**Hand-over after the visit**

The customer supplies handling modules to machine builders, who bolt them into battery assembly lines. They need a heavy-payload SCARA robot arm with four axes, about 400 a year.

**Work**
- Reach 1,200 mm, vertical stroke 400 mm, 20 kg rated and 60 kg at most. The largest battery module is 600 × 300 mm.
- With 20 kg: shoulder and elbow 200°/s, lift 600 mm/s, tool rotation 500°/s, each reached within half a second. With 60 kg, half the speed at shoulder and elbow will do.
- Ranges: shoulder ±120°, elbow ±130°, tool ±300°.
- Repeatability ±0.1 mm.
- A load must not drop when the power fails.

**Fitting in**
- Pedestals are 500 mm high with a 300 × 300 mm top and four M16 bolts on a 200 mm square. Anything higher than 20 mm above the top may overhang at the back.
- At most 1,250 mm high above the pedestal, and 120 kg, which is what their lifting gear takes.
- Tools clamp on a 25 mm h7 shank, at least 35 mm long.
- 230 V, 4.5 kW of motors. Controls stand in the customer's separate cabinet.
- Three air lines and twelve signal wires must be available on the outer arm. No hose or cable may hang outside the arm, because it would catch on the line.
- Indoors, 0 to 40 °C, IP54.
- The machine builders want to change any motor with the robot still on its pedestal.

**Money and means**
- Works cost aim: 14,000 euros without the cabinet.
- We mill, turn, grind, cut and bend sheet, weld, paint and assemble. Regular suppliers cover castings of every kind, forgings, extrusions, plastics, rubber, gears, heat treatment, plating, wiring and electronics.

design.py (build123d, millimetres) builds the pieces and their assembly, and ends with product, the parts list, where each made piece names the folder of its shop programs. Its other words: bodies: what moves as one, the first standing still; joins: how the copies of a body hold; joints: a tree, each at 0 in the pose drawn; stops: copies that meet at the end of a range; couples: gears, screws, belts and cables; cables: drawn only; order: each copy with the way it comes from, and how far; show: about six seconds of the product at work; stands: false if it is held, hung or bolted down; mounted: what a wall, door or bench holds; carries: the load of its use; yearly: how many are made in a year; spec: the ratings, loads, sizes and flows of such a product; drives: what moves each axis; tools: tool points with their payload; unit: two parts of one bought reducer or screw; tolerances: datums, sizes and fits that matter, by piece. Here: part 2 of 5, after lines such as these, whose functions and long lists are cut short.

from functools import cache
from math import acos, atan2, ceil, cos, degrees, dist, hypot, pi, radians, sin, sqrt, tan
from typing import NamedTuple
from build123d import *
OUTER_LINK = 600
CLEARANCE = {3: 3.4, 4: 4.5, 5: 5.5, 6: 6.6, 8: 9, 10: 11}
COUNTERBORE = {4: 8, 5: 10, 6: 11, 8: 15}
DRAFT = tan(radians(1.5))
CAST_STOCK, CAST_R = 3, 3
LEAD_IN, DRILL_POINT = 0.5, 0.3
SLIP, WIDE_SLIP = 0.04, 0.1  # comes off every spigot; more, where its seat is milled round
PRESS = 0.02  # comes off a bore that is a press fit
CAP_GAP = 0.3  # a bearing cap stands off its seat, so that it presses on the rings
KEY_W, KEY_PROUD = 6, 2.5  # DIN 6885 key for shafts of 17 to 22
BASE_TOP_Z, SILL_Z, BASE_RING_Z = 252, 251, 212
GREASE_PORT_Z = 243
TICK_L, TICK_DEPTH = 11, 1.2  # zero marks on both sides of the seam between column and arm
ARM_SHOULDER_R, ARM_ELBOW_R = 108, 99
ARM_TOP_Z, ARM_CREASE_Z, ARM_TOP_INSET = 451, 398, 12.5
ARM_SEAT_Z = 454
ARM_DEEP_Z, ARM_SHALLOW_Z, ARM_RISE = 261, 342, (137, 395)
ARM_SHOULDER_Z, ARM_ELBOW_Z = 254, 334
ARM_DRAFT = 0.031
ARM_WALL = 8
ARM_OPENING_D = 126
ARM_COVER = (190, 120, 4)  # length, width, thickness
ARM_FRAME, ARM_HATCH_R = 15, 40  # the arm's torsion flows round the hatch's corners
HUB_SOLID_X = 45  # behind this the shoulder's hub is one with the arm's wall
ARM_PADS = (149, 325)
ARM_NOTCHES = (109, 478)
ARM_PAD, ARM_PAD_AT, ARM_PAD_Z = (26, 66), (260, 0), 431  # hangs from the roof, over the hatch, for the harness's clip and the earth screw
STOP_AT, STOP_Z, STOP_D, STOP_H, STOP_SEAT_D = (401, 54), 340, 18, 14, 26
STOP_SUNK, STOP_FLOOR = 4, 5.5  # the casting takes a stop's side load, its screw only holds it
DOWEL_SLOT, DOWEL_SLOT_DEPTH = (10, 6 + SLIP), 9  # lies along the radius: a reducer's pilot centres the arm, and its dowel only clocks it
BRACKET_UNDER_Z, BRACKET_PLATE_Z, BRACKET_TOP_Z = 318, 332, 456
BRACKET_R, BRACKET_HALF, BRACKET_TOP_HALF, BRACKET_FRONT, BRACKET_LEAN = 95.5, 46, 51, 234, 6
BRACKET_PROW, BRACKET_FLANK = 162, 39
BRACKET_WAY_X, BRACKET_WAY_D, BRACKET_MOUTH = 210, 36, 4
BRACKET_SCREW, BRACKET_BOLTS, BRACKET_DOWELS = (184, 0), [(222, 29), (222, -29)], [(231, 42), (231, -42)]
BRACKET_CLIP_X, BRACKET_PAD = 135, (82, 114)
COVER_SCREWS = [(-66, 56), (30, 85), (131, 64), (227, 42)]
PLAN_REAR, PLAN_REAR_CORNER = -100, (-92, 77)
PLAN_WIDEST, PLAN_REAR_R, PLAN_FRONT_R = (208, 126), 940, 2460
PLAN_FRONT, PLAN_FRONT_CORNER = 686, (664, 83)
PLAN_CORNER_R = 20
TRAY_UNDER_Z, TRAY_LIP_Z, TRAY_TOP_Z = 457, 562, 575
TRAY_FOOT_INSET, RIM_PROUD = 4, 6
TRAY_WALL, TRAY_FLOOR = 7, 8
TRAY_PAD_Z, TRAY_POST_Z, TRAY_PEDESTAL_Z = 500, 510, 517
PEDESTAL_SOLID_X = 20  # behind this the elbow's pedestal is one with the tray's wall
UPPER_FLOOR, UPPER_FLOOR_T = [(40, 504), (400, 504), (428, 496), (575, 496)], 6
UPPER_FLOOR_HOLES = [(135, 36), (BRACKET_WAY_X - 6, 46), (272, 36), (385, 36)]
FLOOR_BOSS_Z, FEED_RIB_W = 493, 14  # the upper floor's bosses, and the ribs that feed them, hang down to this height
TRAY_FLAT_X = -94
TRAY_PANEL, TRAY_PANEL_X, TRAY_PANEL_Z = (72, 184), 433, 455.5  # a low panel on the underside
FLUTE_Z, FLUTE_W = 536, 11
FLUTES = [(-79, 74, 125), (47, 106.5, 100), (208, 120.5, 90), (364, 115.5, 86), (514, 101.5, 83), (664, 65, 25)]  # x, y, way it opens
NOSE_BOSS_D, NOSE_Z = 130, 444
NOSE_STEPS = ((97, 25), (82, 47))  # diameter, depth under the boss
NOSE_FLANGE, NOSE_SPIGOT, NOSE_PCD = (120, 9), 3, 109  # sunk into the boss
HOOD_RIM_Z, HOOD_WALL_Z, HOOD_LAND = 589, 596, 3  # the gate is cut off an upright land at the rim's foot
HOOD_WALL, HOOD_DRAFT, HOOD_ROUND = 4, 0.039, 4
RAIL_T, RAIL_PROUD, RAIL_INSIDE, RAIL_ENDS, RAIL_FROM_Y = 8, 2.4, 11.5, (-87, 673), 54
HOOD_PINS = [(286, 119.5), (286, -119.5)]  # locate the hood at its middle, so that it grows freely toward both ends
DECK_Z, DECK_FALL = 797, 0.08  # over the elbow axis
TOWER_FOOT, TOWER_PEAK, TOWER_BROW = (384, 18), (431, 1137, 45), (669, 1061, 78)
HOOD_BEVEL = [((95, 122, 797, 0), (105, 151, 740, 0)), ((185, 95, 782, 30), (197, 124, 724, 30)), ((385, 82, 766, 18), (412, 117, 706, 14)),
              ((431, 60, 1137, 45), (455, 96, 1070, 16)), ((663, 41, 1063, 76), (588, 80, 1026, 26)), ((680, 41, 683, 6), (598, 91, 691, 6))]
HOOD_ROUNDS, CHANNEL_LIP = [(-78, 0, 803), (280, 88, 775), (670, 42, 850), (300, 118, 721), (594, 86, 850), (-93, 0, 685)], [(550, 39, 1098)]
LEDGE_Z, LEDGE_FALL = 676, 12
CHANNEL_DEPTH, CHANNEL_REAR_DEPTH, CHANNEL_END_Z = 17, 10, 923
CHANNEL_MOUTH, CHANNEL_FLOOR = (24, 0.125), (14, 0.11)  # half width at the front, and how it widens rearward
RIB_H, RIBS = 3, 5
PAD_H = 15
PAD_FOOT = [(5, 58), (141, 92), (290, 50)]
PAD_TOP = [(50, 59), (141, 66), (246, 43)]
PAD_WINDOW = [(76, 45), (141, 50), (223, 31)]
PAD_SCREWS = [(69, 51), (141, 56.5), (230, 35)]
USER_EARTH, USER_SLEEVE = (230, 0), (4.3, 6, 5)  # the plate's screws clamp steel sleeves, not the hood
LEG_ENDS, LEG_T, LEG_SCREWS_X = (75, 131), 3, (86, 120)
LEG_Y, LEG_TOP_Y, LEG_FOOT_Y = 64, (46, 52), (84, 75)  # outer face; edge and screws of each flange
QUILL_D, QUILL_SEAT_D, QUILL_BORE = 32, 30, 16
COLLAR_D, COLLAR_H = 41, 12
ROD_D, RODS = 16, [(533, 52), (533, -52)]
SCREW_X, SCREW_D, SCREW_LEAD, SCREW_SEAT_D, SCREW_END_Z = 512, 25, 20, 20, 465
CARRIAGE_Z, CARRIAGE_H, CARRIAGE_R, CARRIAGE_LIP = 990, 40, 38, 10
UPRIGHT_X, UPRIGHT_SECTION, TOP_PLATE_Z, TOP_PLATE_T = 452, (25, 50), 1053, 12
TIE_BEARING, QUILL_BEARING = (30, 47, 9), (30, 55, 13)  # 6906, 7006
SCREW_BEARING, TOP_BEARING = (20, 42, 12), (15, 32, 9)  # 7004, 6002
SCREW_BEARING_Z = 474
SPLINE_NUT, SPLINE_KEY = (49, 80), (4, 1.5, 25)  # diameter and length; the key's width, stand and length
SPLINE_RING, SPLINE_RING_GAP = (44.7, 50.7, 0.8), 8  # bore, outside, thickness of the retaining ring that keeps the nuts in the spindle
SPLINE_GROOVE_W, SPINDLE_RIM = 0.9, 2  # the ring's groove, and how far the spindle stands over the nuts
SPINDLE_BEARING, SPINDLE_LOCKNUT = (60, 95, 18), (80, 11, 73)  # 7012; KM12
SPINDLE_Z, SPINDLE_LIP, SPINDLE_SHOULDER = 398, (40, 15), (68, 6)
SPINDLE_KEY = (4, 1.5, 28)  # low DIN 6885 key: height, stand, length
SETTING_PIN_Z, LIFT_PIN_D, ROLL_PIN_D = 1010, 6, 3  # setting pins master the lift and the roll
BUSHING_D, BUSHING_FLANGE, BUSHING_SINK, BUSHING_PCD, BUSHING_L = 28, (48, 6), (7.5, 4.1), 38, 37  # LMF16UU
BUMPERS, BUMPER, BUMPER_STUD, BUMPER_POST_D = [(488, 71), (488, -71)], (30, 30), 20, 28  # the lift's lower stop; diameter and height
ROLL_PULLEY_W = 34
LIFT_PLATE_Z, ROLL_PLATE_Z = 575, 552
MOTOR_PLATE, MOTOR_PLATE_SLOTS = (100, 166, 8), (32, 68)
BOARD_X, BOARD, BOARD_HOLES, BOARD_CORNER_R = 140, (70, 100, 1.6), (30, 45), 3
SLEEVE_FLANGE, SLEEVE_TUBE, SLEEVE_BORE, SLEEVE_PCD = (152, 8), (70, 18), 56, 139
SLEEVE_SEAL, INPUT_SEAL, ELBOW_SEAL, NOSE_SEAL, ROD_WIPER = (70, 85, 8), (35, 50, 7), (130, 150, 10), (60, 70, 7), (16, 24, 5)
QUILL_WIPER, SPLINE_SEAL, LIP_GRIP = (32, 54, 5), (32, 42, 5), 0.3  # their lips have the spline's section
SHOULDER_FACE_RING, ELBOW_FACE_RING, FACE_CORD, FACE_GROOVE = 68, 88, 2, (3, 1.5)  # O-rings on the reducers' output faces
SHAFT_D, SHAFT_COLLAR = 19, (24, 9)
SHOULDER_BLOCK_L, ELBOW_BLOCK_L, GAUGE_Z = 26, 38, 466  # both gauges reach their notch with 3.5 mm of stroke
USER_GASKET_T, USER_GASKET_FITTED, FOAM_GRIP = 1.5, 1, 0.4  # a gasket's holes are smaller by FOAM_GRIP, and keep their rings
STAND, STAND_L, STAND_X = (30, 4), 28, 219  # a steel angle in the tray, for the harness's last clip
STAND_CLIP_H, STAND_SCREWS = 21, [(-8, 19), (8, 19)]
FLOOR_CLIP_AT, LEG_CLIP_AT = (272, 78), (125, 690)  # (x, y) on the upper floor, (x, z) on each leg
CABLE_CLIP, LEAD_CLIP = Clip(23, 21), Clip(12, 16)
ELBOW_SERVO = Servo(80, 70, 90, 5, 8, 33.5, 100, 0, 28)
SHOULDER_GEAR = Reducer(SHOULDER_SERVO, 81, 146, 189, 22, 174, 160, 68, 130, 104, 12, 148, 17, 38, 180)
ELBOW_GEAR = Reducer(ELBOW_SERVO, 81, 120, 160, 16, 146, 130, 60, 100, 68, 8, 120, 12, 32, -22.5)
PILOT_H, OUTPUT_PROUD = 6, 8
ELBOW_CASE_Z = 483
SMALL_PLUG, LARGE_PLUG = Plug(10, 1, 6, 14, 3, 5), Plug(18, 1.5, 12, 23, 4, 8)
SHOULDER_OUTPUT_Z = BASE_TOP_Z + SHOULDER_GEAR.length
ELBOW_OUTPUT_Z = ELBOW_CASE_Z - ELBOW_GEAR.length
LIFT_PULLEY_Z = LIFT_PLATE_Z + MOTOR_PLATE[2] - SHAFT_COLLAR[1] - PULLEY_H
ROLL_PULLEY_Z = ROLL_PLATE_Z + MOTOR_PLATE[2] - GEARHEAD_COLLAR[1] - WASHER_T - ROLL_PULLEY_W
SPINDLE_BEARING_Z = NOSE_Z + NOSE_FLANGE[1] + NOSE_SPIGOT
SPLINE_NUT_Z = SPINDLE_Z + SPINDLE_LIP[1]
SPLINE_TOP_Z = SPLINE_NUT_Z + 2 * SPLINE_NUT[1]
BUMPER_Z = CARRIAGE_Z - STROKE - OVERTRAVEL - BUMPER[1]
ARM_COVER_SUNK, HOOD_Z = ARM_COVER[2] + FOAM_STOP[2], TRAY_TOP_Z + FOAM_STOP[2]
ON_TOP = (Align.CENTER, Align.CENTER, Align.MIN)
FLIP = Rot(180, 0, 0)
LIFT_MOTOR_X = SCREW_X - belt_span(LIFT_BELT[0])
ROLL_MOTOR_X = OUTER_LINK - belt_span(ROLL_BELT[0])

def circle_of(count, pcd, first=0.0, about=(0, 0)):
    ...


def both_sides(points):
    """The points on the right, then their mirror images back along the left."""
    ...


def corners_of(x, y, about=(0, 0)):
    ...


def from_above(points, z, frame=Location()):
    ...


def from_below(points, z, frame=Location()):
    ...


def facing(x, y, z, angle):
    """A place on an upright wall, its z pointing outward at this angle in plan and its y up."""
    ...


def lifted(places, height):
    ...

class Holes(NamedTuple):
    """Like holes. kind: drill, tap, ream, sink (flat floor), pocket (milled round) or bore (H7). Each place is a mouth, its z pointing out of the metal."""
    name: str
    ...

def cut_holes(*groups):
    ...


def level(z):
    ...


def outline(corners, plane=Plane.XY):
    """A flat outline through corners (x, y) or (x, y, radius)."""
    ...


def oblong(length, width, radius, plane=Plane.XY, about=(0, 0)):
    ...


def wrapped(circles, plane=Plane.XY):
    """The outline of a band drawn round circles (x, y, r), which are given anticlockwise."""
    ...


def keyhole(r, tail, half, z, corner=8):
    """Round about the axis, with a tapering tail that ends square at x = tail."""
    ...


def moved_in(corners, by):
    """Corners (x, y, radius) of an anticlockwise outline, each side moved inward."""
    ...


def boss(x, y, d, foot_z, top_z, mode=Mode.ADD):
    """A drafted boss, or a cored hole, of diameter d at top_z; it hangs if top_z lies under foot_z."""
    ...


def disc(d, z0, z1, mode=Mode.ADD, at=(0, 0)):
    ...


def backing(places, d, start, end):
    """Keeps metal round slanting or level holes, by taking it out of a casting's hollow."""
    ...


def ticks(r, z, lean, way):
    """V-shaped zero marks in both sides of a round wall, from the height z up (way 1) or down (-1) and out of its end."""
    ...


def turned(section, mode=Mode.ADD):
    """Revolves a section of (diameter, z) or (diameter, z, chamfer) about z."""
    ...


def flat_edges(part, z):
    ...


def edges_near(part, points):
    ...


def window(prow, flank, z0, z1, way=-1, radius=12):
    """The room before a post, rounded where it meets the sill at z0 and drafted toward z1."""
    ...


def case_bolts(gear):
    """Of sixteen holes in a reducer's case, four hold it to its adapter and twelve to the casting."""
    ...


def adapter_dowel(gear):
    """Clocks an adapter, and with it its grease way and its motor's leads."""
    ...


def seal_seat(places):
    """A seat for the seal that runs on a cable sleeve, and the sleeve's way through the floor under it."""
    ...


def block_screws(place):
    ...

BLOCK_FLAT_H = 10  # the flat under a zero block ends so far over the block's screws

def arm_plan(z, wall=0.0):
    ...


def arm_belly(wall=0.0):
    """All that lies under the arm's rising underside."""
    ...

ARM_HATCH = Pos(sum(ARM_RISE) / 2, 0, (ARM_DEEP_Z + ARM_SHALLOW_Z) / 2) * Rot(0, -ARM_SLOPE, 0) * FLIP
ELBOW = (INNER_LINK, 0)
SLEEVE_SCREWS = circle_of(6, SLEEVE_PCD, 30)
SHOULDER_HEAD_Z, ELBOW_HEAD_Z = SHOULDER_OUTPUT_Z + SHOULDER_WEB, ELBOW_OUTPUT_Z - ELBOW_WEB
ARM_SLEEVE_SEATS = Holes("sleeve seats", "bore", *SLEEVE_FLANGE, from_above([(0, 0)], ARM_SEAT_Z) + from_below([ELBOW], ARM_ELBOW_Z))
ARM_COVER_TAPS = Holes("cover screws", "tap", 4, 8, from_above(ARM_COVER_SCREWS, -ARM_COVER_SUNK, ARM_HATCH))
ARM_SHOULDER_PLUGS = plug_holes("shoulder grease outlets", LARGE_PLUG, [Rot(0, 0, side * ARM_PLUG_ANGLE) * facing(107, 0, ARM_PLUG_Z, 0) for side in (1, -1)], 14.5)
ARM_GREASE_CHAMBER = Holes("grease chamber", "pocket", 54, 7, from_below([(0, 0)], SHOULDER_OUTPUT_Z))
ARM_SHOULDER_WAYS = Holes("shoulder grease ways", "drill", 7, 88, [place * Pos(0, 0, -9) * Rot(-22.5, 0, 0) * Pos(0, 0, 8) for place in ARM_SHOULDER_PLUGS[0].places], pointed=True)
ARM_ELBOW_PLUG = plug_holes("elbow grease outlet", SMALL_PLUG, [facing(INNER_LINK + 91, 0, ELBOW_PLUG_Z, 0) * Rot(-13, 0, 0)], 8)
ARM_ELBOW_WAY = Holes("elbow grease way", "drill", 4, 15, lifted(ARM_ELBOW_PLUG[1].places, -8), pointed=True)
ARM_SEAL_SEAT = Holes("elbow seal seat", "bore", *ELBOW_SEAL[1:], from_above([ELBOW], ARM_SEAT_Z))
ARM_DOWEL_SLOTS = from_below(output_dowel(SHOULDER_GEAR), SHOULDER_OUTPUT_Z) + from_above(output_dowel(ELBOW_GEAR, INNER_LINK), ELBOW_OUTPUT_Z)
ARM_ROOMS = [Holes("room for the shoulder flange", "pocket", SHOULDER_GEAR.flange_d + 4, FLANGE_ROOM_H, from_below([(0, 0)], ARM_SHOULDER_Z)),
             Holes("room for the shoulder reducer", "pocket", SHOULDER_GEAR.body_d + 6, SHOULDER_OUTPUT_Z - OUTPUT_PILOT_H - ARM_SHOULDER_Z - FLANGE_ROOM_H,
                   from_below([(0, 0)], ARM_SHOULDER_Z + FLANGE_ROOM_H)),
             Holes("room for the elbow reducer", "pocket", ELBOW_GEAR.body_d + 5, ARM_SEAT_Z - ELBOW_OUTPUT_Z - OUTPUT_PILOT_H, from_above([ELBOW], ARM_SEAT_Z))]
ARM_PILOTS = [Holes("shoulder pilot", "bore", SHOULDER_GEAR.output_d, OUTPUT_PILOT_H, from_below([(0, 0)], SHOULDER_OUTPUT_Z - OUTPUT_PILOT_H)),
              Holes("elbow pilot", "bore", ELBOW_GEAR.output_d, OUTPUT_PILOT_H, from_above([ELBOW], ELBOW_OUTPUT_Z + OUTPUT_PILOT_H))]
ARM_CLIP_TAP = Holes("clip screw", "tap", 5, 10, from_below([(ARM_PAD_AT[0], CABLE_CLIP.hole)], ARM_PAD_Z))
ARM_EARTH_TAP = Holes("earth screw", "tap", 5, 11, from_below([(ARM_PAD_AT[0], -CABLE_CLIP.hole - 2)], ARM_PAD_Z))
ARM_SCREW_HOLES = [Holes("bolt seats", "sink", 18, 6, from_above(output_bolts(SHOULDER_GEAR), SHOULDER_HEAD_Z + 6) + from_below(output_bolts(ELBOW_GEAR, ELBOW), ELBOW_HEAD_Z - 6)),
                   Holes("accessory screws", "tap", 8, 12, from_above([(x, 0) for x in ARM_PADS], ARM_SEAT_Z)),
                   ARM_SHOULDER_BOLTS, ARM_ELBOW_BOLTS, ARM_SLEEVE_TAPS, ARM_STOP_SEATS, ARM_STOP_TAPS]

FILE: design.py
ARM_JIG_HOLES = [ARM_SHOULDER_PLUGS[0], ARM_SHOULDER_WAYS, ARM_SHOULDER_PLUGS[1], *ARM_ELBOW_PLUG, ARM_ELBOW_WAY, ARM_CLIP_TAP, ARM_EARTH_TAP]
# An O-ring keeps the grease off each output's bolts and friction face: inside the shoulder's bolts, outside the elbow's. Each lies against its groove's dry wall
ARM_GROOVES = [(from_below([(0, 0)], SHOULDER_OUTPUT_Z)[0], SHOULDER_FACE_RING + 2 * FACE_CORD - FACE_GROOVE[0]),
               (from_above([ELBOW], ELBOW_OUTPUT_Z)[0], ELBOW_FACE_RING + FACE_GROOVE[0])]  # place, middle diameter
NOTCH_DEPTH = 1.5


def arm_skin(stock=0.0):
    with BuildPart() as arm:
        loft([arm_plan(z) for z in (ARM_SHOULDER_Z, ARM_CREASE_Z, ARM_TOP_Z)], ruled=True)
        extrude(arm_belly(), 130, both=True, mode=Mode.SUBTRACT)
        fillet([edge for edge in arm.edges() if edge.bounding_box().max.Z < ARM_SHALLOW_Z + 0.1 and edge.bounding_box().size.X > 1], 4)
        fillet(flat_edges(arm, ARM_TOP_Z), 2)
        # Rings at the joints
        boss(0, 0, 206, ARM_DEEP_Z + 6, ARM_SHOULDER_Z - stock)
        boss(*ELBOW, 192, ARM_SHALLOW_Z + 6, ARM_ELBOW_Z - stock)
        boss(0, 0, 186, ARM_TOP_Z - 3, ARM_SEAT_Z + stock)
        boss(*ELBOW, 168, ARM_TOP_Z - 3, ARM_SEAT_Z + stock)
        ticks(ARM_SHOULDER_R - ARM_DRAFT * (ARM_CREASE_Z - ARM_SHOULDER_Z - TICK_L) - 0.3, ARM_SHOULDER_Z + TICK_L, -degrees(atan2(ARM_DRAFT, 1)), -1)
        # Accessory pads, zero pads and the bosses of the elbow's stops
        for x in ARM_PADS:
            extrude(outline([(a, b, 3) for a, b in circle_of(4, 44, 0, (x, 0))], level(ARM_TOP_Z - 1)), ARM_SEAT_Z + stock - ARM_TOP_Z + 1, taper=8)
        for x in ARM_NOTCHES:
            extrude(oblong(22, 18, 3, level(ARM_TOP_Z - 1), (x, 0)), ARM_SEAT_Z + stock - ARM_TOP_Z + 1, taper=8)
        for x, y in both_sides([STOP_AT]):
            boss(x, y, STOP_D + 4, ARM_SHALLOW_Z + 2, STOP_Z - stock)
    return arm.part


def arm_room(prints=0.0):
    hatch = Plane(ARM_HATCH)
    with BuildPart() as room:
        loft([arm_plan(z, ARM_WALL) for z in (ARM_SHOULDER_Z, ARM_CREASE_Z, ARM_TOP_Z - ARM_WALL)], ruled=True)
        extrude(arm_belly(ARM_WALL), 130, both=True, mode=Mode.SUBTRACT)
        fillet(flat_edges(room, ARM_TOP_Z - ARM_WALL), CAST_R + 1)
        fillet([edge for edge in room.edges() if edge.bounding_box().max.Z < ARM_SHALLOW_Z + ARM_WALL + 0.1 and edge.bounding_box().size.X > 1], CAST_R)
        # Hubs round the reducers, rings under the sleeves
        disc(2 * ARM_SHOULDER_R - 8, ARM_SHOULDER_Z, ARM_SHOULDER_Z + 44, Mode.SUBTRACT)
        disc(SHOULDER_GEAR.body_d + 28, ARM_SHOULDER_Z, SHOULDER_HEAD_Z + 2, Mode.SUBTRACT)
        with Locations((HUB_SOLID_X, 0, ARM_SHOULDER_Z)):
            Box(2 * ARM_SHOULDER_R, 2 * ARM_SHOULDER_R, SHOULDER_HEAD_Z + 2 - ARM_SHOULDER_Z, align=(Align.MAX, Align.CENTER, Align.MIN), mode=Mode.SUBTRACT)
        disc(ELBOW_GEAR.body_d + 24, ELBOW_HEAD_Z - 2, ARM_TOP_Z, Mode.SUBTRACT, ELBOW)
        disc(ELBOW_SEAL[1] + 22, ARM_SEAT_Z - ELBOW_SEAL[2] - 7, ARM_TOP_Z, Mode.SUBTRACT, ELBOW)
        disc(SLEEVE_FLANGE[0] + 10, ARM_SEAT_Z - 25, ARM_TOP_Z, Mode.SUBTRACT)
        disc(SLEEVE_FLANGE[0] + 10, ARM_ELBOW_Z, ARM_ELBOW_Z + 25, Mode.SUBTRACT, ELBOW)
        # Frame of the hatch, and metal behind the tapped holes
        extrude(oblong(ARM_COVER[0] + 10, ARM_COVER[1] + 10, 12, hatch), -ARM_COVER_SUNK - 13, mode=Mode.SUBTRACT)
        for x in ARM_PADS:
            boss(x, 0, 20, ARM_TOP_Z, ARM_SEAT_Z - 20, Mode.SUBTRACT)
        for x, y in both_sides([STOP_AT]):
            boss(x, y, 24, STOP_Z, STOP_Z + 29, Mode.SUBTRACT)
        extrude(oblong(*ARM_PAD, 6, level(ARM_PAD_Z), ARM_PAD_AT), ARM_TOP_Z - ARM_PAD_Z, mode=Mode.SUBTRACT)
        # Metal round the grease ways
        backing(ARM_SHOULDER_PLUGS[0].places, LARGE_PLUG.head + 7, 3, 31)
        backing(ARM_SHOULDER_WAYS.places, 15, 23, 73)
        backing(ARM_ELBOW_PLUG[0].places, SMALL_PLUG.head + 8, 3, 20)
        # Openings
        boss(0, 0, ARM_OPENING_D - 2 * DRAFT * prints, ARM_SEAT_Z - 26, ARM_SEAT_Z + 1 + prints)
        boss(*ELBOW, ARM_OPENING_D - 2 * DRAFT * prints, ARM_ELBOW_Z + 26, ARM_ELBOW_Z - 1 - prints)
        extrude(oblong(ARM_COVER[0] - 2 * ARM_FRAME, ARM_COVER[1] - 2 * ARM_FRAME, ARM_HATCH_R, hatch.offset(1)), -ARM_COVER_SUNK - 16)
    return room.part


def hatch_recess(plane):
    return oblong(ARM_COVER[0] + 1, ARM_COVER[1] + 1, 8.5, plane)


def make_inner_arm():
    with BuildPart() as arm:
        add(arm_skin())
        add(arm_room(), mode=Mode.SUBTRACT)
        extrude(hatch_recess(Plane(ARM_HATCH).offset(1)), -ARM_COVER_SUNK - 1, mode=Mode.SUBTRACT)
        for x in ARM_NOTCHES:
            extrude(outline([(0, ARM_SEAT_Z - NOTCH_DEPTH), (2 * NOTCH_DEPTH, ARM_SEAT_Z + NOTCH_DEPTH), (-2 * NOTCH_DEPTH, ARM_SEAT_Z + NOTCH_DEPTH)], Plane.YZ.offset(x)),
                    12, both=True, mode=Mode.SUBTRACT)
        for at in both_sides([STOP_AT]):
            disc(STOP_SEAT_D, STOP_Z - 5, STOP_Z, Mode.SUBTRACT, at)
        cut_holes(*ARM_ROOMS, *ARM_PILOTS, ARM_GREASE_CHAMBER, ARM_SEAL_SEAT, ARM_SLEEVE_SEATS, *ARM_SCREW_HOLES, ARM_COVER_TAPS, *ARM_JIG_HOLES)
        for place, d in ARM_GROOVES:
            extrude(blank(round_of(d + FACE_GROOVE[0]), [(d - FACE_GROOVE[0], [(0, 0)])]).moved(place), FACE_GROOVE[1], dir=-Plane(place).z_dir, mode=Mode.SUBTRACT)
        for place in ARM_DOWEL_SLOTS:
            with BuildSketch(Plane(place)):
                SlotOverall(*DOWEL_SLOT)
            extrude(amount=-DOWEL_SLOT_DEPTH, mode=Mode.SUBTRACT)
            chamfer(arm.edges(Select.LAST).filter_by_position(Axis.Z, place.position.Z - 0.01, place.position.Z + 0.01), LEAD_IN)
    return arm.part


# ---- Elbow bracket
BRACKET_SEAL = seal_seat(from_above([(0, 0)], BRACKET_PLATE_Z))
BRACKET_GRIP = 28
BRACKET_COVER_TAPS = Holes("cover screws", "tap", 4, 9, from_below(both_sides(COVER_SCREWS), BRACKET_UNDER_Z))
BRACKET_CLIP_TAP = Holes("clip screw", "tap", 5, 9.5, from_below([(BRACKET_CLIP_X, CABLE_CLIP.hole)], BRACKET_UNDER_Z))
BRACKET_HOLES = [BRACKET_COVER_TAPS, BRACKET_CLIP_TAP, Holes("dowels", "ream", 6, 9, from_above(BRACKET_DOWELS, BRACKET_TOP_Z)),
                 *(holes for d, points in ((6, [BRACKET_SCREW]), (8, BRACKET_BOLTS)) for holes in (
                     Holes(f"ways for the M{d} screws", "sink", COUNTERBORE[d], BRACKET_TOP_Z - BRACKET_GRIP - BRACKET_UNDER_Z, from_below(points, BRACKET_UNDER_Z)),
                     Holes(f"M{d} screws", "drill", CLEARANCE[d], BRACKET_GRIP, from_above(points, BRACKET_TOP_Z), True)))]


def bracket_plan(z):
    rise = (z - BRACKET_UNDER_Z) / (BRACKET_TOP_Z - BRACKET_UNDER_Z)
    half = BRACKET_HALF - 4 * rise if z < BRACKET_TOP_Z else BRACKET_TOP_HALF
    return keyhole(BRACKET_R - 3 * rise, BRACKET_FRONT + BRACKET_LEAN * rise, half, z, 3)


def bracket_skin(stock=0.0):
    with BuildPart() as bracket:
        loft([bracket_plan(z) for z in (BRACKET_UNDER_Z - stock, BRACKET_PLATE_Z + 12, BRACKET_TOP_Z + stock)], ruled=True)
        add(window(BRACKET_PROW, BRACKET_FLANK, BRACKET_PLATE_Z, BRACKET_TOP_Z + 10, 1, 10), mode=Mode.SUBTRACT)
        boss(0, 0, SLEEVE_TUBE[0] - 5, BRACKET_PLATE_Z + 1, BRACKET_UNDER_Z - 5, Mode.SUBTRACT)
    return bracket.part


def make_elbow_bracket():
    with BuildPart() as bracket:
        add(bracket_skin())
        disc(BRACKET_WAY_D, BRACKET_UNDER_Z, BRACKET_TOP_Z, Mode.SUBTRACT, (BRACKET_WAY_X, 0))
        with Locations((BRACKET_WAY_X, 0, BRACKET_UNDER_Z)):
            Cone(BRACKET_WAY_D / 2 + BRACKET_MOUTH, BRACKET_WAY_D / 2, BRACKET_MOUTH, align=ON_TOP, mode=Mode.SUBTRACT)
        cut_holes(*BRACKET_SEAL, *BRACKET_HOLES)
    return bracket.part

# ---- Tray
def plan(z, inset=0.0, corner=PLAN_CORNER_R):
    """Tray and hood in plan."""
    x, half = PLAN_WIDEST
    side = lambda at, r: (at, half - r + sqrt((r - inset) ** 2 - (at - x) ** 2))
    rear = side(PLAN_REAR_CORNER[0] + inset, PLAN_REAR_R)
    front = side(PLAN_FRONT_CORNER[0] - 0.6 * inset, PLAN_FRONT_R)
    with BuildSketch(level(z)) as sketch:
        with BuildLine():
            for way in (1, -1):
                turn = lambda point: (point[0], way * point[1])
                ThreePointArc(turn(rear), turn(side(50, PLAN_REAR_R)), turn((x, half - inset)))
                ThreePointArc(turn((x, half - inset)), turn(side(450, PLAN_FRONT_R)), turn(front))
            ThreePointArc(rear, (PLAN_REAR + inset, 0), (rear[0], -rear[1]))
            ThreePointArc(front, (PLAN_FRONT - inset, 0), (front[0], -front[1]))
        make_face()
        fillet([vertex for vertex in sketch.vertices() if abs(vertex.X - x) > 1], corner)
    return sketch.sketch


QUILL, SCREW = (OUTER_LINK, 0), (SCREW_X, 0)
HOOD_SCREWS = both_sides([flute[:2] for flute in FLUTES])
LIFT_PLATE_SCREWS = corners_of(*MOTOR_PLATE_SLOTS, (LIFT_MOTOR_X, 0))
ROLL_PLATE_SCREWS = corners_of(*MOTOR_PLATE_SLOTS, (ROLL_MOTOR_X, 0))
BOARD_SCREWS = corners_of(*BOARD_HOLES, (BOARD_X, 0))
UPRIGHT_SCREWS, UPRIGHT_DOWELS = [(UPRIGHT_X, 16), (UPRIGHT_X, -16)], [(UPRIGHT_X - 6, 0), (UPRIGHT_X + 6, 0)]
NOSE_SCREWS = circle_of(6, NOSE_PCD, 30)
LEG_FOOT_SCREWS = both_sides([(x, LEG_FOOT_Y[1]) for x in LEG_SCREWS_X])
SCREW_CAP_SCREWS = circle_of(4, 51, 0)
BUSHING_SCREWS = circle_of(4, BUSHING_PCD, 45)
ELBOW_SEAT_Z = ELBOW_CASE_Z + ELBOW_GEAR.adapter_flange
NOSE_SEAT_Z, SPINDLE_SEAT_Z = NOSE_Z + NOSE_FLANGE[1] + CAP_GAP, SPINDLE_BEARING_Z + 2 * SPINDLE_BEARING[2]
ELBOW_BLOCK = facing(TRAY_FLAT_X, 0, GAUGE_Z, 180)

TRAY_CASE_TAPS = Holes("reducer bolts", "tap", 8, TRAY_PEDESTAL_Z - ELBOW_SEAT_Z, from_above(case_bolts(ELBOW_GEAR)[1], -ELBOW_SEAT_Z, FLIP), True)
TRAY_ADAPTER_DOWEL = Holes("adapter dowel", "ream", 6, 9, from_below(adapter_dowel(ELBOW_GEAR), ELBOW_SEAT_Z))
TRAY_BRACKET_TAPS = [Holes("bracket screw", "tap", 6, 15, from_below([BRACKET_SCREW], BRACKET_TOP_Z)), Holes("bracket bolts", "tap", 8, 19, from_below(BRACKET_BOLTS, BRACKET_TOP_Z))]
TRAY_BRACKET_DOWELS = Holes("bracket dowels", "ream", 6, 9, from_below(BRACKET_DOWELS, BRACKET_TOP_Z))
TRAY_NOSE_TAPS = Holes("nose screws", "tap", 4, 11, from_below(NOSE_SCREWS, NOSE_SEAT_Z, Pos(*QUILL)))
TRAY_BUSHING_TAPS = Holes("bushing screws", "tap", 4, 11, [place for rod in RODS for place in from_above(BUSHING_SCREWS, TRAY_PAD_Z, Pos(*rod))])
TRAY_CAP_TAPS = Holes("bearing cap screws", "tap", 4, 11, from_above(SCREW_CAP_SCREWS, TRAY_PAD_Z, Pos(*SCREW)))
TRAY_PLATE_TAPS = Holes("motor plate screws", "tap", 8, 19, from_above(LIFT_PLATE_SCREWS, LIFT_PLATE_Z) + from_above(ROLL_PLATE_SCREWS, ROLL_PLATE_Z))
TRAY_BOARD_TAPS = Holes("board screws", "tap", 3, 8, from_above(BOARD_SCREWS, TRAY_POST_Z))
TRAY_LEG_TAPS = Holes("leg screws", "tap", 4, 11, from_above(LEG_FOOT_SCREWS, TRAY_POST_Z))
TRAY_HOOD_DOWELS = Holes("hood dowels", "ream", 6, 9, from_above(HOOD_PINS, TRAY_TOP_Z))
EARTH_POST = (BRACKET_WAY_X, -48)
TRAY_EARTH_TAP = Holes("earth screw", "tap", 5, 11, from_above([EARTH_POST], TRAY_POST_Z))
STAND_AT = (STAND_X, CABLE_CLIP.rise)
STAND_BOSSES = [(STAND_AT[0] + x, STAND_AT[1] + y) for x, y in STAND_SCREWS]
TRAY_STAND_TAPS = Holes("stand screws", "tap", 4, 11, from_above(STAND_BOSSES, TRAY_POST_Z))
TRAY_CLIP_TAP = Holes("clip screw", "tap", 5, 10, from_above([FLOOR_CLIP_AT], TRAY_POST_Z))
TRAY_BUMPER_TAPS = Holes("bumpers", "tap", 8, BUMPER_STUD + 2, from_above(BUMPERS, BUMPER_Z))
TRAY_UPRIGHT_SEATS = Holes("upright screw seats", "pocket", COUNTERBORE[8], 19.5, from_below(UPRIGHT_SCREWS, TRAY_PANEL_Z))
TRAY_UPRIGHT_HOLES = Holes("upright screws", "drill", CLEARANCE[8], TRAY_PAD_Z - TRAY_PANEL_Z - TRAY_UPRIGHT_SEATS.depth, from_above(UPRIGHT_SCREWS, TRAY_PAD_Z), True)
TRAY_HOOD_HOLES = Holes("hood screws", "drill", 5, TRAY_TOP_Z - FLUTE_Z, from_above(HOOD_SCREWS, TRAY_TOP_Z), True)
TRAY_DOWELS = Holes("upright dowels", "ream", 6, 9, from_above(UPRIGHT_DOWELS, TRAY_PAD_Z))
TRAY_WIPER_SEATS = Holes("rod wiper seats", "bore", *ROD_WIPER[1:], from_below(RODS, TRAY_UNDER_Z))
TRAY_BLOCK_TAPS = Holes("zero block screws", "tap", 4, 10, block_screws(ELBOW_BLOCK))
TRAY_NUT_WAY = Holes("way to the locknut", "pocket", 36, SCREW_BEARING_Z - TRAY_UNDER_Z, from_below([SCREW], TRAY_UNDER_Z), True)
TRAY_SPANNER_ROOM = Holes("room for the locknut's spanner", "pocket", 40, 12, TRAY_NUT_WAY.places)
TRAY_ADAPTER_SEAT = Holes("adapter seat", "pocket", ELBOW_GEAR.flange_d + 2, ELBOW_SEAT_Z - TRAY_UNDER_Z, from_below([(0, 0)], TRAY_UNDER_Z))
TRAY_ADAPTER_PILOT = Holes("adapter pilot", "bore", ELBOW_GEAR.adapter_d, TRAY_PEDESTAL_Z - ELBOW_SEAT_Z, from_below([(0, 0)], ELBOW_SEAT_Z), True)
CABLE_BOSS_D, CABLE_BOSS_H = 106, 26
TRAY_CABLE_WAY = Holes("cable way", "pocket", BRACKET_WAY_D + 2, CABLE_BOSS_H, from_below([(BRACKET_WAY_X, 0)], BRACKET_TOP_Z), True)
TRAY_NOSE_SEAT = Holes("nose recess", "pocket", NOSE_FLANGE[0] + 1, NOSE_SEAT_Z - NOSE_Z, from_below([QUILL], NOSE_Z))
TRAY_SPINDLE_SEAT = Holes("spindle bearing seat", "bore", SPINDLE_BEARING[1], SPINDLE_SEAT_Z - NOSE_SEAT_Z, from_below([QUILL], NOSE_SEAT_Z))
TRAY_SPINDLE_WAY = Holes("way for the spindle", "pocket", SPINDLE_BEARING[1] - 9, TRAY_PAD_Z - SPINDLE_SEAT_Z, from_above([QUILL], TRAY_PAD_Z), True)
TRAY_BEARING_SEAT = Holes("screw bearing seat", "bore", SCREW_BEARING[1], TRAY_PAD_Z - SCREW_BEARING_Z, from_above([SCREW], TRAY_PAD_Z))
TRAY_CORED_HOLES = [TRAY_ADAPTER_SEAT, TRAY_ADAPTER_PILOT, TRAY_CABLE_WAY, TRAY_NOSE_SEAT, TRAY_SPINDLE_SEAT, TRAY_SPINDLE_WAY, TRAY_BEARING_SEAT, TRAY_NUT_WAY, TRAY_SPANNER_ROOM]
TRAY_HOLES = [
    Holes("bushing seats", "bore", BUSHING_D, BUSHING_L - BUSHING_FLANGE[1] + 2, from_above(RODS, TRAY_PAD_Z)),
    Holes("rod ways", "pocket", ROD_D + 2, 12, from_below(RODS, TRAY_UNDER_Z), True),
    TRAY_WIPER_SEATS, TRAY_UPRIGHT_SEATS, TRAY_DOWELS, TRAY_CASE_TAPS, TRAY_ADAPTER_DOWEL, *TRAY_BRACKET_TAPS, TRAY_BRACKET_DOWELS,
    TRAY_BUSHING_TAPS, TRAY_CAP_TAPS, TRAY_PLATE_TAPS, TRAY_BOARD_TAPS, TRAY_LEG_TAPS, TRAY_EARTH_TAP, TRAY_STAND_TAPS, TRAY_CLIP_TAP, TRAY_BUMPER_TAPS]


def upper_floor():
    with BuildPart() as floor:
        extrude(outline(UPPER_FLOOR + [(x, z - UPPER_FLOOR_T) for x, z in UPPER_FLOOR[::-1]], Plane.XZ), PLAN_WIDEST[1], both=True)
        for x, d in UPPER_FLOOR_HOLES:
            disc(d, TRAY_UNDER_Z, TRAY_TOP_Z, Mode.SUBTRACT, (x, 0))
    return floor.part


def tray_room(stock=0.0):
    floor = TRAY_UNDER_Z + TRAY_FLOOR
    with BuildPart() as room:
        loft([plan(floor, TRAY_FOOT_INSET + TRAY_WALL, 14), plan(TRAY_TOP_Z + 6, TRAY_WALL, 14)], ruled=True)
        fillet(flat_edges(room, floor), 4)
        lump = lambda x, y, d, top: boss(x, y, d, floor - 1, top, Mode.SUBTRACT)
        add(upper_floor(), mode=Mode.SUBTRACT)
        for x, y in HOOD_SCREWS:
            lump(x, y, 21, TRAY_TOP_Z + 7)
        for x, y in HOOD_PINS:
            boss(x, y, 16, TRAY_TOP_Z - 16, TRAY_TOP_Z + 7, Mode.SUBTRACT)
        # Elbow pedestal and cable mouth
        lump(0, 0, ELBOW_GEAR.flange_d + 20, TRAY_PEDESTAL_Z)
        with Locations((PEDESTAL_SOLID_X, 0, TRAY_UNDER_Z)):
            Box(PEDESTAL_SOLID_X - PLAN_REAR, 2 * PLAN_WIDEST[1], TRAY_PEDESTAL_Z - TRAY_UNDER_Z, align=(Align.MAX, Align.CENTER, Align.MIN), mode=Mode.SUBTRACT)
        lump(BRACKET_WAY_X + 2, 0, CABLE_BOSS_D, BRACKET_TOP_Z + CABLE_BOSS_H)
        # Seats of the spindle, the bushings, the ball screw and the upright, all faced in one plane
        pad = TRAY_PAD_Z + stock
        seats = [(*QUILL, NOSE_FLANGE[0] / 2), (*RODS[0], BUSHING_FLANGE[0] / 2 + 2), (*SCREW, 33), (*RODS[1], BUSHING_FLANGE[0] / 2 + 2)]
        loft([wrapped([(x, y, r + DRAFT * (pad - z)) for x, y, r in seats], level(z)) for z in (floor - 1, pad)], ruled=True, mode=Mode.SUBTRACT)
        extrude(oblong(UPRIGHT_SECTION[0] + 8, UPRIGHT_SECTION[1] + 8, 6, level(floor - 1), (UPRIGHT_X, 0)), pad - floor + 1, taper=1.5, mode=Mode.SUBTRACT)
        # Posts of the motor plates and the bumpers; bosses on the upper floor for the board, the legs, the earth screw and the clips
        for points, d, top in ((LIFT_PLATE_SCREWS, 20, LIFT_PLATE_Z), (ROLL_PLATE_SCREWS, 20, ROLL_PLATE_Z), (BUMPERS, BUMPER_POST_D, BUMPER_Z)):
            for x, y in points:
                lump(x, y, d, top + stock)
        for points, d in ((BOARD_SCREWS, 9), ([*LEG_FOOT_SCREWS, EARTH_POST, FLOOR_CLIP_AT], 14), (STAND_BOSSES, 18)):
            for x, y in points:
                boss(x, y, d, FLOOR_BOSS_Z, TRAY_POST_Z + stock, Mode.SUBTRACT)
        # Ribs under the upper floor feed the legs' bosses from the pedestal, and the clip's from a post
        for ends in (*([(UPPER_FLOOR[0][0], y), (x, y)] for x, y in both_sides([(LEG_SCREWS_X[1], LEG_FOOT_Y[1])])), [FLOOR_CLIP_AT, ROLL_PLATE_SCREWS[0]]):
            extrude(wrapped([(*end, FEED_RIB_W / 2) for end in ends], level(FLOOR_BOSS_Z)), UPPER_FLOOR[0][1] - FLOOR_BOSS_Z, mode=Mode.SUBTRACT)
    return room.part


def tray_skin(stock=0.0):
    with BuildPart() as tray:
        loft([plan(TRAY_UNDER_Z, TRAY_FOOT_INSET), plan(TRAY_LIP_Z, 0.5), plan(TRAY_LIP_Z + 9, 0.2 - RIM_PROUD, PLAN_CORNER_R + 5),
              plan(TRAY_TOP_Z + stock, -RIM_PROUD - 0.05 * stock, PLAN_CORNER_R + 5)], ruled=True)
        fillet(flat_edges(tray, TRAY_UNDER_Z), 2)
        # Panel, boss of the nose with its lug, and the pad of the bracket
        extrude(oblong(*TRAY_PANEL, 8, level(TRAY_UNDER_Z + 1), (TRAY_PANEL_X, 0)), TRAY_PANEL_Z - TRAY_UNDER_Z - 1, taper=10)
        boss(*QUILL, NOSE_BOSS_D - 1, TRAY_UNDER_Z + 1, NOSE_Z - stock)
        extrude(oblong(40, 44, 3, level(TRAY_UNDER_Z + 1), (OUTER_LINK + 52, 0)), NOSE_Z - stock - TRAY_UNDER_Z - 1, taper=2)
        extrude(oblong(*BRACKET_PAD, 8, level(TRAY_UNDER_Z + 1), (BRACKET_PROW + BRACKET_PAD[0] / 2, 0)), BRACKET_TOP_Z - stock - TRAY_UNDER_Z - 1, taper=2)
        # Flutes under the hood's screws
        for x, y, angle in FLUTES:
            for side in (1, -1):
                place = Pos(x, side * y) * Rot(0, 0, side * angle)
                loft([wrapped([(0, 0, r), (18, 0, r + 0.6)], Plane(place).offset(z)) for z, r in ((TRAY_UNDER_Z - 1, FLUTE_W / 2 + 1), (FLUTE_Z, FLUTE_W / 2 - 0.7))],
                     ruled=True, mode=Mode.SUBTRACT)
    return tray.part


def make_tray():
    with BuildPart() as tray:
        add(tray_skin())
        add(tray_room(), mode=Mode.SUBTRACT)
        with Locations((TRAY_FLAT_X, 0, GAUGE_Z + BLOCK_FLAT_H)):
            Box(10, 130, 30, align=(Align.MAX, Align.CENTER, Align.MAX), mode=Mode.SUBTRACT)
        cut_holes(*TRAY_CORED_HOLES, *TRAY_HOLES, TRAY_NOSE_TAPS, TRAY_UPRIGHT_HOLES, TRAY_HOOD_HOLES, TRAY_HOOD_DOWELS, TRAY_BLOCK_TAPS)
    return tray.part


# ---- Hood
DECK = Pos(0, 0, DECK_Z) * Rot(0, degrees(atan2(DECK_FALL, 1)), 0)
USER_PANEL = DECK * Pos(0, 0, PAD_H - HOOD_WALL - USER_GASKET_FITTED)
HOOD_PLATE_HOLES = Holes("user plate sleeves", "drill", USER_SLEEVE[1] + 0.4, HOOD_WALL, from_above(both_sides(PAD_SCREWS), PAD_H, DECK), True)


def side_outline(corners, y_of):
    """An outline given from the side as (x, z, radius), laid in the plane y = y_of(x, z)."""
    origin = Vector(0, y_of(0, 0), 0)
    along, up = Vector(1, y_of(1, 0), 0) - origin, Vector(0, y_of(0, 1), 1) - origin
    plane = Plane(origin, along, along.cross(up))
    return outline([(*tuple(plane.to_local_coords(Vector(x, y_of(x, z), z)))[:2], radius) for x, z, radius in corners], plane)


def hood_profile():
    """Deck and tower from the side, anticlockwise."""
    deck = lambda x: DECK_Z - DECK_FALL * x
    front = TOWER_BROW[0] + HOOD_DRAFT * (TOWER_BROW[1] - 540)
    return [(-130, 540, 0), (front, 540, 0), TOWER_BROW, TOWER_PEAK, (TOWER_FOOT[0], deck(TOWER_FOOT[0]), TOWER_FOOT[1]), (-130, deck(-130), 0)]


def hood_bevel(wall, side):
    """What the broad bevel takes off one side, from the deck over the tower and down its front."""
    sections = []
    for y_of in (lambda x, z: 33 + 0.115 * (675 - x) - 0.02 * (z - 850), lambda x, z: 99 + 0.135 * (598 - x) - 0.035 * (z - 687)):
        corners = []
        for top, low in HOOD_BEVEL:
            off = [point[1] - y_of(point[0], point[2]) for point in (top, low)]
            x, _, z, radius = (a + (b - a) * off[0] / (off[0] - off[1]) for a, b in zip(top, low))
            corners.append((x, z, radius))
        corners += [(corners[-1][0] + 150, corners[-1][1] - 12, 0), (corners[-1][0] + 150, 1300, 0), (corners[0][0], 1300, 0)]
        sections.append(side_outline(moved_in(corners, -0.75 * wall), lambda x, z: side * (y_of(x, z) - 0.68 * wall)))
    with BuildPart() as bevel:
        loft(sections, ruled=True)
    return bevel.part


def hood_ledge(wall):
    """What the rear loses above the ledge, which dies away into both sides."""
    def section(plane, inset):
        scale = 1 / plane.x_dir.X
        at = lambda x, y, side=1: (x * scale, side * y)
        corner, end = (inset - 81, 66 - 0.65 * inset), (110, 122 - 1.02 * inset)
        with BuildSketch(plane) as sketch:
            with BuildLine():
                for side in (1, -1):
                    ThreePointArc(at(*corner, side), at(55, 110.5 - 1.03 * inset, side), at(*end, side))
                ThreePointArc(at(*corner), at(inset - 87, 0), at(*corner, -1))
                Line(at(*end), at(*end, -1))
            make_face()
            fillet(sketch.vertices().sort_by(Axis.X)[:2], 16 - wall)
        return sketch.sketch

    sloping = lambda z: Plane(Pos(0, 0, z) * Rot(0, LEDGE_FALL, 0))
    top = LEDGE_Z - 0.35 * wall
    with BuildPart() as ledge:
        extrude(outline([(-140, -150), (85, -150), (85, 150), (-140, 150)], sloping(top - 24)), 260, dir=(0, 0, 1))
        loft([section(sloping(top - 26), wall - 19), section(sloping(top), wall), section(level(1000), wall + HOOD_DRAFT * (1000 - LEDGE_Z))], ruled=True, mode=Mode.SUBTRACT)
    return ledge.part


def channel_line(depth, rear_depth, end_z):
    """The tower's crest, sunk by depth, from its rear end to its front end."""
    _, foot, brow, peak, knee, _ = moved_in(hood_profile(), depth)
    on = lambda a, b, z, shift=0: (a[0] + (b[0] - a[0]) * (z - a[1]) / (b[1] - a[1]) + shift, z, 5)
    back = rear_depth - depth
    return [on(knee, peak, end_z - 12, back), (peak[0] + back, peak[1] - 0.34 * back, peak[2]), brow, on(foot, brow, end_z)]


def hood_channel(wall):
    """The channel along the tower's crest; on the outside it has ribs."""
    def section(width, share, depth, rear_depth, end_z):
        line = channel_line(depth, rear_depth, end_z)
        corners = [(line[0][0] - 40, line[0][1] - 45, 0), *line, (line[-1][0] + 40, line[-1][1] - 45, 0), (760, 1250, 0), (340, 1250, 0)]
        return side_outline(corners, lambda x, z: share * (width[0] + width[1] * (675 - x) + 0.6 * wall))

    sunk = 0.8 * wall
    mouth = (CHANNEL_MOUTH, sunk - 1, sunk - 1, CHANNEL_END_Z - sunk)
    floor = (CHANNEL_FLOOR, CHANNEL_DEPTH + wall, CHANNEL_REAR_DEPTH + wall, CHANNEL_END_Z + 22 - wall / 2)
    with BuildPart() as channel:
        loft([section(sizes[0], share, *sizes[1:]) for sizes, share in ((mouth, -1), (floor, -1), (floor, 1), (mouth, 1))], ruled=True)
        for k in range(0 if wall else RIBS):
            middle, sections = (2 * k + 1 - RIBS) / (RIBS + 0.6), []
            for step, rise in ((-0.16, -0.5), (0, RIB_H), (0.16, -0.5)):
                rear, peak, brow, front = channel_line(CHANNEL_DEPTH - rise, CHANNEL_REAR_DEPTH + 1, CHANNEL_END_Z + 60)
                back = rise + 1
                corners = [(*rear[:2], 0), peak, (brow[0] - back, brow[1] + 0.34 * back, brow[2] - 3 * back), (front[0] - back, front[1], 0)]
                sections.append(side_outline(corners, lambda x, z: (middle + step) * (CHANNEL_FLOOR[0] + CHANNEL_FLOOR[1] * (675 - x))))
            loft(sections, ruled=True, mode=Mode.SUBTRACT)
    return channel.part


def rim_plan(z, proud):
    return plan(z, -proud, PLAN_CORNER_R + proud)


def hood_body(wall=0.0):
    """The hood's outside, or with a wall the room in it."""
    foot = HOOD_Z - 5 if wall else HOOD_Z + 2
    with BuildPart() as body:
        loft([plan(z, wall + HOOD_DRAFT * (z - HOOD_RIM_Z), PLAN_CORNER_R - wall) for z in (foot, TOWER_PEAK[1])], ruled=True)
        extrude(outline(moved_in(hood_profile(), wall), Plane.XZ), 150, both=True, mode=Mode.INTERSECT)
        add(hood_ledge(wall), mode=Mode.SUBTRACT)
        for side in (1, -1):
            add(hood_bevel(wall, side), mode=Mode.SUBTRACT)
        if not wall:
            fillet(edges_near(body, HOOD_ROUNDS), HOOD_ROUND)
        add(hood_channel(wall), mode=Mode.SUBTRACT)
        if not wall:
            fillet(edges_near(body, CHANNEL_LIP), HOOD_ROUND / 2)
        loft([outline([(x, y, 8) for x, y in both_sides(points)], Plane(DECK).offset(z - wall)) for points, z in ((PAD_FOOT, -0.5), (PAD_TOP, PAD_H))], ruled=True)
        if wall:
            # Inside of the rim, with the rebate for the rails
            shoulder = 0.4 * wall
            loft([rim_plan(foot, RAIL_PROUD + 0.45), rim_plan(HOOD_Z + RAIL_T, RAIL_PROUD + 0.2)], ruled=True)
            loft([rim_plan(HOOD_Z, RAIL_PROUD - 0.8), rim_plan(HOOD_RIM_Z - shoulder, RAIL_PROUD - 1), rim_plan(HOOD_WALL_Z + 1 - shoulder, -wall - 1.2)], ruled=True)
        else:
            loft([*(plan(z, -RIM_PROUD - 0.4, PLAN_CORNER_R + 6) for z in (HOOD_Z, HOOD_Z + HOOD_LAND)), plan(HOOD_RIM_Z, -RIM_PROUD, PLAN_CORNER_R + 6), plan(HOOD_WALL_Z + 1, 1.2)], ruled=True)
    return body.part


def hood_window():
    with BuildPart() as opening:
        extrude(outline([(x, y, 5) for x, y in both_sides(PAD_WINDOW)], Plane(DECK).offset(PAD_H - HOOD_WALL - 0.5)), HOOD_WALL + 1, taper=-8)
    return opening.part


def make_hood():
    with BuildPart() as hood:
        add(hood_body())
        add(hood_body(HOOD_WALL), mode=Mode.SUBTRACT)
        add(hood_window(), mode=Mode.SUBTRACT)
        cut_holes(HOOD_PLATE_HOLES)
    return hood.part


# ---- Turned pieces: each has its section of (diameter, z) or (diameter, z, chamfer)
def adapter_section(gear):
    """From the motor's face at z = 0 to the reducer's"""
    neck, flange, top, under = gear.adapter_d - WIDE_SLIP, gear.flange_d - WIDE_SLIP, gear.adapter, gear.adapter - gear.adapter_flange
    seal, chamber = SHAFT_COLLAR[1], gear.motor.pcd - 16
    return [(neck, 0, 1), (neck, under), (flange, under, 0.5), (flange, top, 0.5), (gear.pilot, top, 1), (gear.pilot, top - PILOT_H), (chamber, top - PILOT_H),
            (chamber, seal + INPUT_SEAL[2]), (INPUT_SEAL[1], seal + INPUT_SEAL[2], 0.5), (INPUT_SEAL[1], seal), (38, seal), (38, 4), (gear.motor.pilot, 4), (gear.motor.pilot, 0, 0.5)]


def motor_bolts(motor):
    return circle_of(4, motor.pcd, 45)


def motor_seat(gear):
    return FLIP * Rot(0, 0, gear.motor_turn)


NIPPLE_SEAT = (12, 4)  # the shoulder's nipple is sunk in its adapter's rim
SHOULDER_NIPPLE = facing(SHOULDER_GEAR.flange_d / 2 - NIPPLE_SEAT[1], 0, SHOULDER_GEAR.adapter - BASE_TOP_Z + GREASE_PORT_Z, 0)
ELBOW_NIPPLE = motor_seat(ELBOW_GEAR) * Pos(0, -ELBOW_SERVO.frame / 2 - 8, 0)


def adapter_holes(gear):
    own, passing = case_bolts(gear)
    holes = [Holes("motor screws", "tap", gear.motor.screw, gear.motor.screw + 9, from_above(motor_bolts(gear.motor), 0, motor_seat(gear))),
             Holes("reducer screws", "tap", 8, gear.adapter_flange, from_above(own, gear.adapter), True),
             Holes("reducer bolts", "drill", CLEARANCE[8], gear.adapter_flange, from_above(passing, gear.adapter), True),
             Holes("dowel", "drill", 6.2, gear.adapter_flange, from_above(adapter_dowel(gear), gear.adapter), True)]
    if gear is SHOULDER_GEAR:
        return holes + [Holes("seat of the grease nipple", "sink", *NIPPLE_SEAT, lifted([SHOULDER_NIPPLE], NIPPLE_SEAT[1])), Holes("grease nipple", "tap", 6, 8, [SHOULDER_NIPPLE]),
                        Holes("grease way", "drill", 3, (gear.flange_d - gear.motor.pcd + 16) / 2 - NIPPLE_SEAT[1], [SHOULDER_NIPPLE], True)]
    return holes + [Holes("grease nipple", "tap", 6, 8, [ELBOW_NIPPLE]), Holes("grease way", "drill", 3, gear.adapter - PILOT_H, [ELBOW_NIPPLE], True)]


def turned_piece(section, *holes):
    with BuildPart() as piece:
        turned(section)
        cut_holes(*holes)
    return piece.part


def make_shoulder_adapter():
    return turned_piece(adapter_section(SHOULDER_GEAR), *adapter_holes(SHOULDER_GEAR))


def make_elbow_adapter():
    return turned_piece(adapter_section(ELBOW_GEAR), *adapter_holes(ELBOW_GEAR))


def counterbored(name, screw, grip, depth, places):
    """A counterbore so deep at each place, and under it the screw's hole through the grip."""
    return [Holes(name + " heads", "sink", COUNTERBORE[screw], depth, places), Holes(name + "s", "drill", CLEARANCE[screw], grip, lifted(places, -depth), True)]


SLEEVE_H = SLEEVE_FLANGE[1] + SLEEVE_TUBE[1]
SLEEVE_SECTION = [(SLEEVE_FLANGE[0] - WIDE_SLIP, 0, 0.5), (SLEEVE_FLANGE[0] - WIDE_SLIP, SLEEVE_FLANGE[1], 0.5), (SLEEVE_TUBE[0], SLEEVE_FLANGE[1]), (SLEEVE_TUBE[0], SLEEVE_H, 1.5),
                  (SLEEVE_BORE, SLEEVE_H, 2), (SLEEVE_BORE, 0, 2)]
SLEEVE_HOLES = counterbored("screw", 5, SLEEVE_FLANGE[1] - 5, 5, from_above(SLEEVE_SCREWS, SLEEVE_FLANGE[1]))


@cache
def make_cable_sleeve():
    return turned_piece(SLEEVE_SECTION, *SLEEVE_HOLES)


(NOSE_D, NOSE_STEP), (NOSE_TIP_D, NOSE_H) = NOSE_STEPS
NOSE_TOP, SPINDLE_D = NOSE_FLANGE[1] + NOSE_SPIGOT, SPINDLE_BEARING[0]
GALLERY_D, NOSE_FLOOR = SPINDLE_D + 1, 4

NOSE_SECTION = [(NOSE_TIP_D, -NOSE_H, 1), (NOSE_TIP_D, -NOSE_STEP), (NOSE_D, -NOSE_STEP, 1), (NOSE_D, 0), (NOSE_FLANGE[0], 0, 0.5), (*NOSE_FLANGE, 0.5),
                (SPINDLE_BEARING[1] - SLIP, NOSE_FLANGE[1]), (SPINDLE_BEARING[1] - SLIP, NOSE_TOP, 0.5), (SPINDLE_BEARING[1] - 8, NOSE_TOP), (SPINDLE_BEARING[1] - 8, NOSE_FLOOR),
                (NOSE_SEAL[1], NOSE_FLOOR, 0.5), (NOSE_SEAL[1], NOSE_FLOOR - NOSE_SEAL[2]), (GALLERY_D, NOSE_FLOOR - NOSE_SEAL[2]),
                (GALLERY_D, NOSE_SEAL[2] - NOSE_H), (NOSE_SEAL[1], NOSE_SEAL[2] - NOSE_H), (NOSE_SEAL[1], -NOSE_H, 0.5)]
# The nipple feeds a gallery between two seals. From there grease goes through the spindle's wall into a chamber that the wiper closes, up through the balls of both
# spline nuts, and out under the lip of the upper nut's seal. With the roll at zero both ways line up, and with the nipple out they take a setting pin
NIPPLE_Z, NIPPLE_TURN = SPLINE_NUT_Z - 4, Rot(0, 0, 105)
NIPPLE = NIPPLE_TURN * facing(NOSE_TIP_D / 2, 0, NIPPLE_Z - NOSE_Z, 0)
NOSE_HOLES = [*counterbored("screw", 4, NOSE_FLANGE[1] - 4.2, 4.2, from_below(NOSE_SCREWS, 0)),
              Holes("grease nipple", "tap", 6, 7.5, [NIPPLE]), Holes("grease way", "drill", ROLL_PIN_D, (NOSE_TIP_D - SPINDLE_D) / 2, [NIPPLE], True)]


def make_quill_nose():
    """It is also the cap of the spindle's bearings."""
    return turned_piece(NOSE_SECTION, *NOSE_HOLES)


SPINDLE_TOP_Z, ROLL_NUT_Z = SPLINE_TOP_Z + SPINDLE_RIM, ROLL_PULLEY_Z + ROLL_PULLEY_W
SPINDLE_THREAD = (ROLL_NUT_Z - 1, ROLL_NUT_Z + SPINDLE_LOCKNUT[1] + 1, 2)  # from, to, pitch
SPINDLE_SECTION = [(SPINDLE_D - 2, SPINDLE_Z), (SPINDLE_D, SPINDLE_Z + 3), (SPINDLE_D, SPINDLE_BEARING_Z - SPINDLE_SHOULDER[1]),
                   (SPINDLE_SHOULDER[0], SPINDLE_BEARING_Z - SPINDLE_SHOULDER[1], 0.5),
                   (SPINDLE_SHOULDER[0], SPINDLE_BEARING_Z, 0.3), (SPINDLE_D, SPINDLE_BEARING_Z), (SPINDLE_D, SPINDLE_THREAD[1] - 1.5), (SPINDLE_D - 3, SPINDLE_THREAD[1]),
                   (SPINDLE_D - 3, SPINDLE_TOP_Z, 0.5), (SPLINE_NUT[0] - PRESS, SPINDLE_TOP_Z, 0.5), (SPLINE_NUT[0] - PRESS, SPLINE_NUT_Z),
                   (SPINDLE_LIP[0], SPLINE_NUT_Z), (SPINDLE_LIP[0], SPINDLE_Z + QUILL_WIPER[2]), (QUILL_WIPER[1], SPINDLE_Z + QUILL_WIPER[2]), (QUILL_WIPER[1], SPINDLE_Z, 0.5)]
SPINDLE_GROOVE = (SPLINE_RING[1], SPLINE_TOP_Z, SPLINE_TOP_Z + SPLINE_GROOVE_W)  # diameter, from, to
SPINDLE_PIN_HOLE = Holes("grease way", "drill", ROLL_PIN_D, (SPINDLE_D - SPINDLE_LIP[0]) / 2, [NIPPLE_TURN * facing(SPINDLE_D / 2, 0, NIPPLE_Z, 0)], True)
SPINDLE_KEY_SEAT = facing(SPINDLE_KEY[0] - SPINDLE_KEY[1] - SPINDLE_D / 2, 0, ROLL_PULLEY_Z + ROLL_PULLEY_W / 2, 180)
SPLINE_KEYWAY_TO = SPLINE_NUT[0] / 2 + SPLINE_KEY[1] + 0.3


def key_outline(width, length, plane=Plane.XY):
    with BuildSketch(plane) as sketch:
        SlotOverall(length, width, rotation=90)
    return sketch.sketch


def make_spindle():
    """Holds two spline nuts end to end, which share the quill's tilting moment, and turns them. Its keyway is stopped with sealant, so that the grease must pass the balls"""
    with BuildPart() as spindle:
        turned(SPINDLE_SECTION)
        disc(*SPINDLE_GROOVE, Mode.SUBTRACT)
        with Locations((0, 0, SPINDLE_Z)):
            Box(SPLINE_KEYWAY_TO, SPLINE_KEY[0], SPINDLE_TOP_Z - SPINDLE_Z, align=(Align.MIN, Align.CENTER, Align.MIN), mode=Mode.SUBTRACT)
        extrude(key_outline(KEY_W, SPINDLE_KEY[2], Plane(SPINDLE_KEY_SEAT)), SPINDLE_KEY[0], mode=Mode.SUBTRACT)
        cut_holes(SPINDLE_PIN_HOLE)
    return spindle.part


COLLAR_SECTION = [(35, 0), (35, 1), (COLLAR_D, 1, 0.3), (COLLAR_D, COLLAR_H, 0.5), (QUILL_D + 0.2, COLLAR_H, 0.3), (QUILL_D + 0.2, COLLAR_H / 2), (QUILL_SEAT_D, COLLAR_H / 2, 0.3), (QUILL_SEAT_D, 0, 0.3)]


@cache
def make_quill_collar():
    return turned_piece(COLLAR_SECTION)


def bearing_cap(bearing, outside, spigot, screws):
    """Section and holes of a ring that presses on a bearing's outer ring"""
    seat, bore = bearing[1] - SLIP, bearing[1] - 8
    return ([(seat, -spigot, 0.5), (seat, 0), (outside, 0), (outside, BEARING_CAP_T, 0.5), (bore, BEARING_CAP_T, 0.5), (bore, -spigot)],
            Holes("screws", "drill", CLEARANCE[4], BEARING_CAP_T, from_above(screws, BEARING_CAP_T), True))


BEARING_CAP_T = 4
QUILL_CAP_SCREWS = circle_of(4, 65, 45)
QUILL_CAP = bearing_cap(QUILL_BEARING, 74, CARRIAGE_H - CARRIAGE_LIP - 2 * QUILL_BEARING[2] + CAP_GAP, QUILL_CAP_SCREWS)
SCREW_CAP = bearing_cap(SCREW_BEARING, 60, TRAY_PAD_Z - SCREW_BEARING_Z - 2 * SCREW_BEARING[2] + CAP_GAP, SCREW_CAP_SCREWS)


def make_quill_bearing_cap():
    return turned_piece(*QUILL_CAP)


def make_screw_bearing_cap():
    return turned_piece(*SCREW_CAP)


SPACER_Z = SCREW_BEARING_Z + 2 * SCREW_BEARING[2]
SPACER_SECTION = [(26.5, 0, 0.3), (26.5, LIFT_PULLEY_Z - SPACER_Z, 0.3), (SCREW_SEAT_D - PRESS, LIFT_PULLEY_Z - SPACER_Z, 0.5), (SCREW_SEAT_D - PRESS, 0, 0.5)]
SPINDLE_SPACER_SECTION = [(SPINDLE_SHOULDER[0], 0, 0.3), (SPINDLE_SHOULDER[0], ROLL_PULLEY_Z - SPINDLE_SEAT_Z, 0.3), (SPINDLE_D + WIDE_SLIP, ROLL_PULLEY_Z - SPINDLE_SEAT_Z, 0.5),
                          (SPINDLE_D + WIDE_SLIP, 0, 0.5)]
STOP_SECTION = [(STOP_D - SLIP, 0, 0.5), (STOP_D - SLIP, STOP_H + STOP_SUNK, 1), (14, STOP_H + STOP_SUNK), (14, STOP_FLOOR), (CLEARANCE[8], STOP_FLOOR), (CLEARANCE[8], 0)]


def make_screw_spacer():
    return turned_piece(SPACER_SECTION)


def make_spindle_spacer():
    return turned_piece(SPINDLE_SPACER_SECTION)


@cache
def make_stop_sleeve():
    return turned_piece(STOP_SECTION)
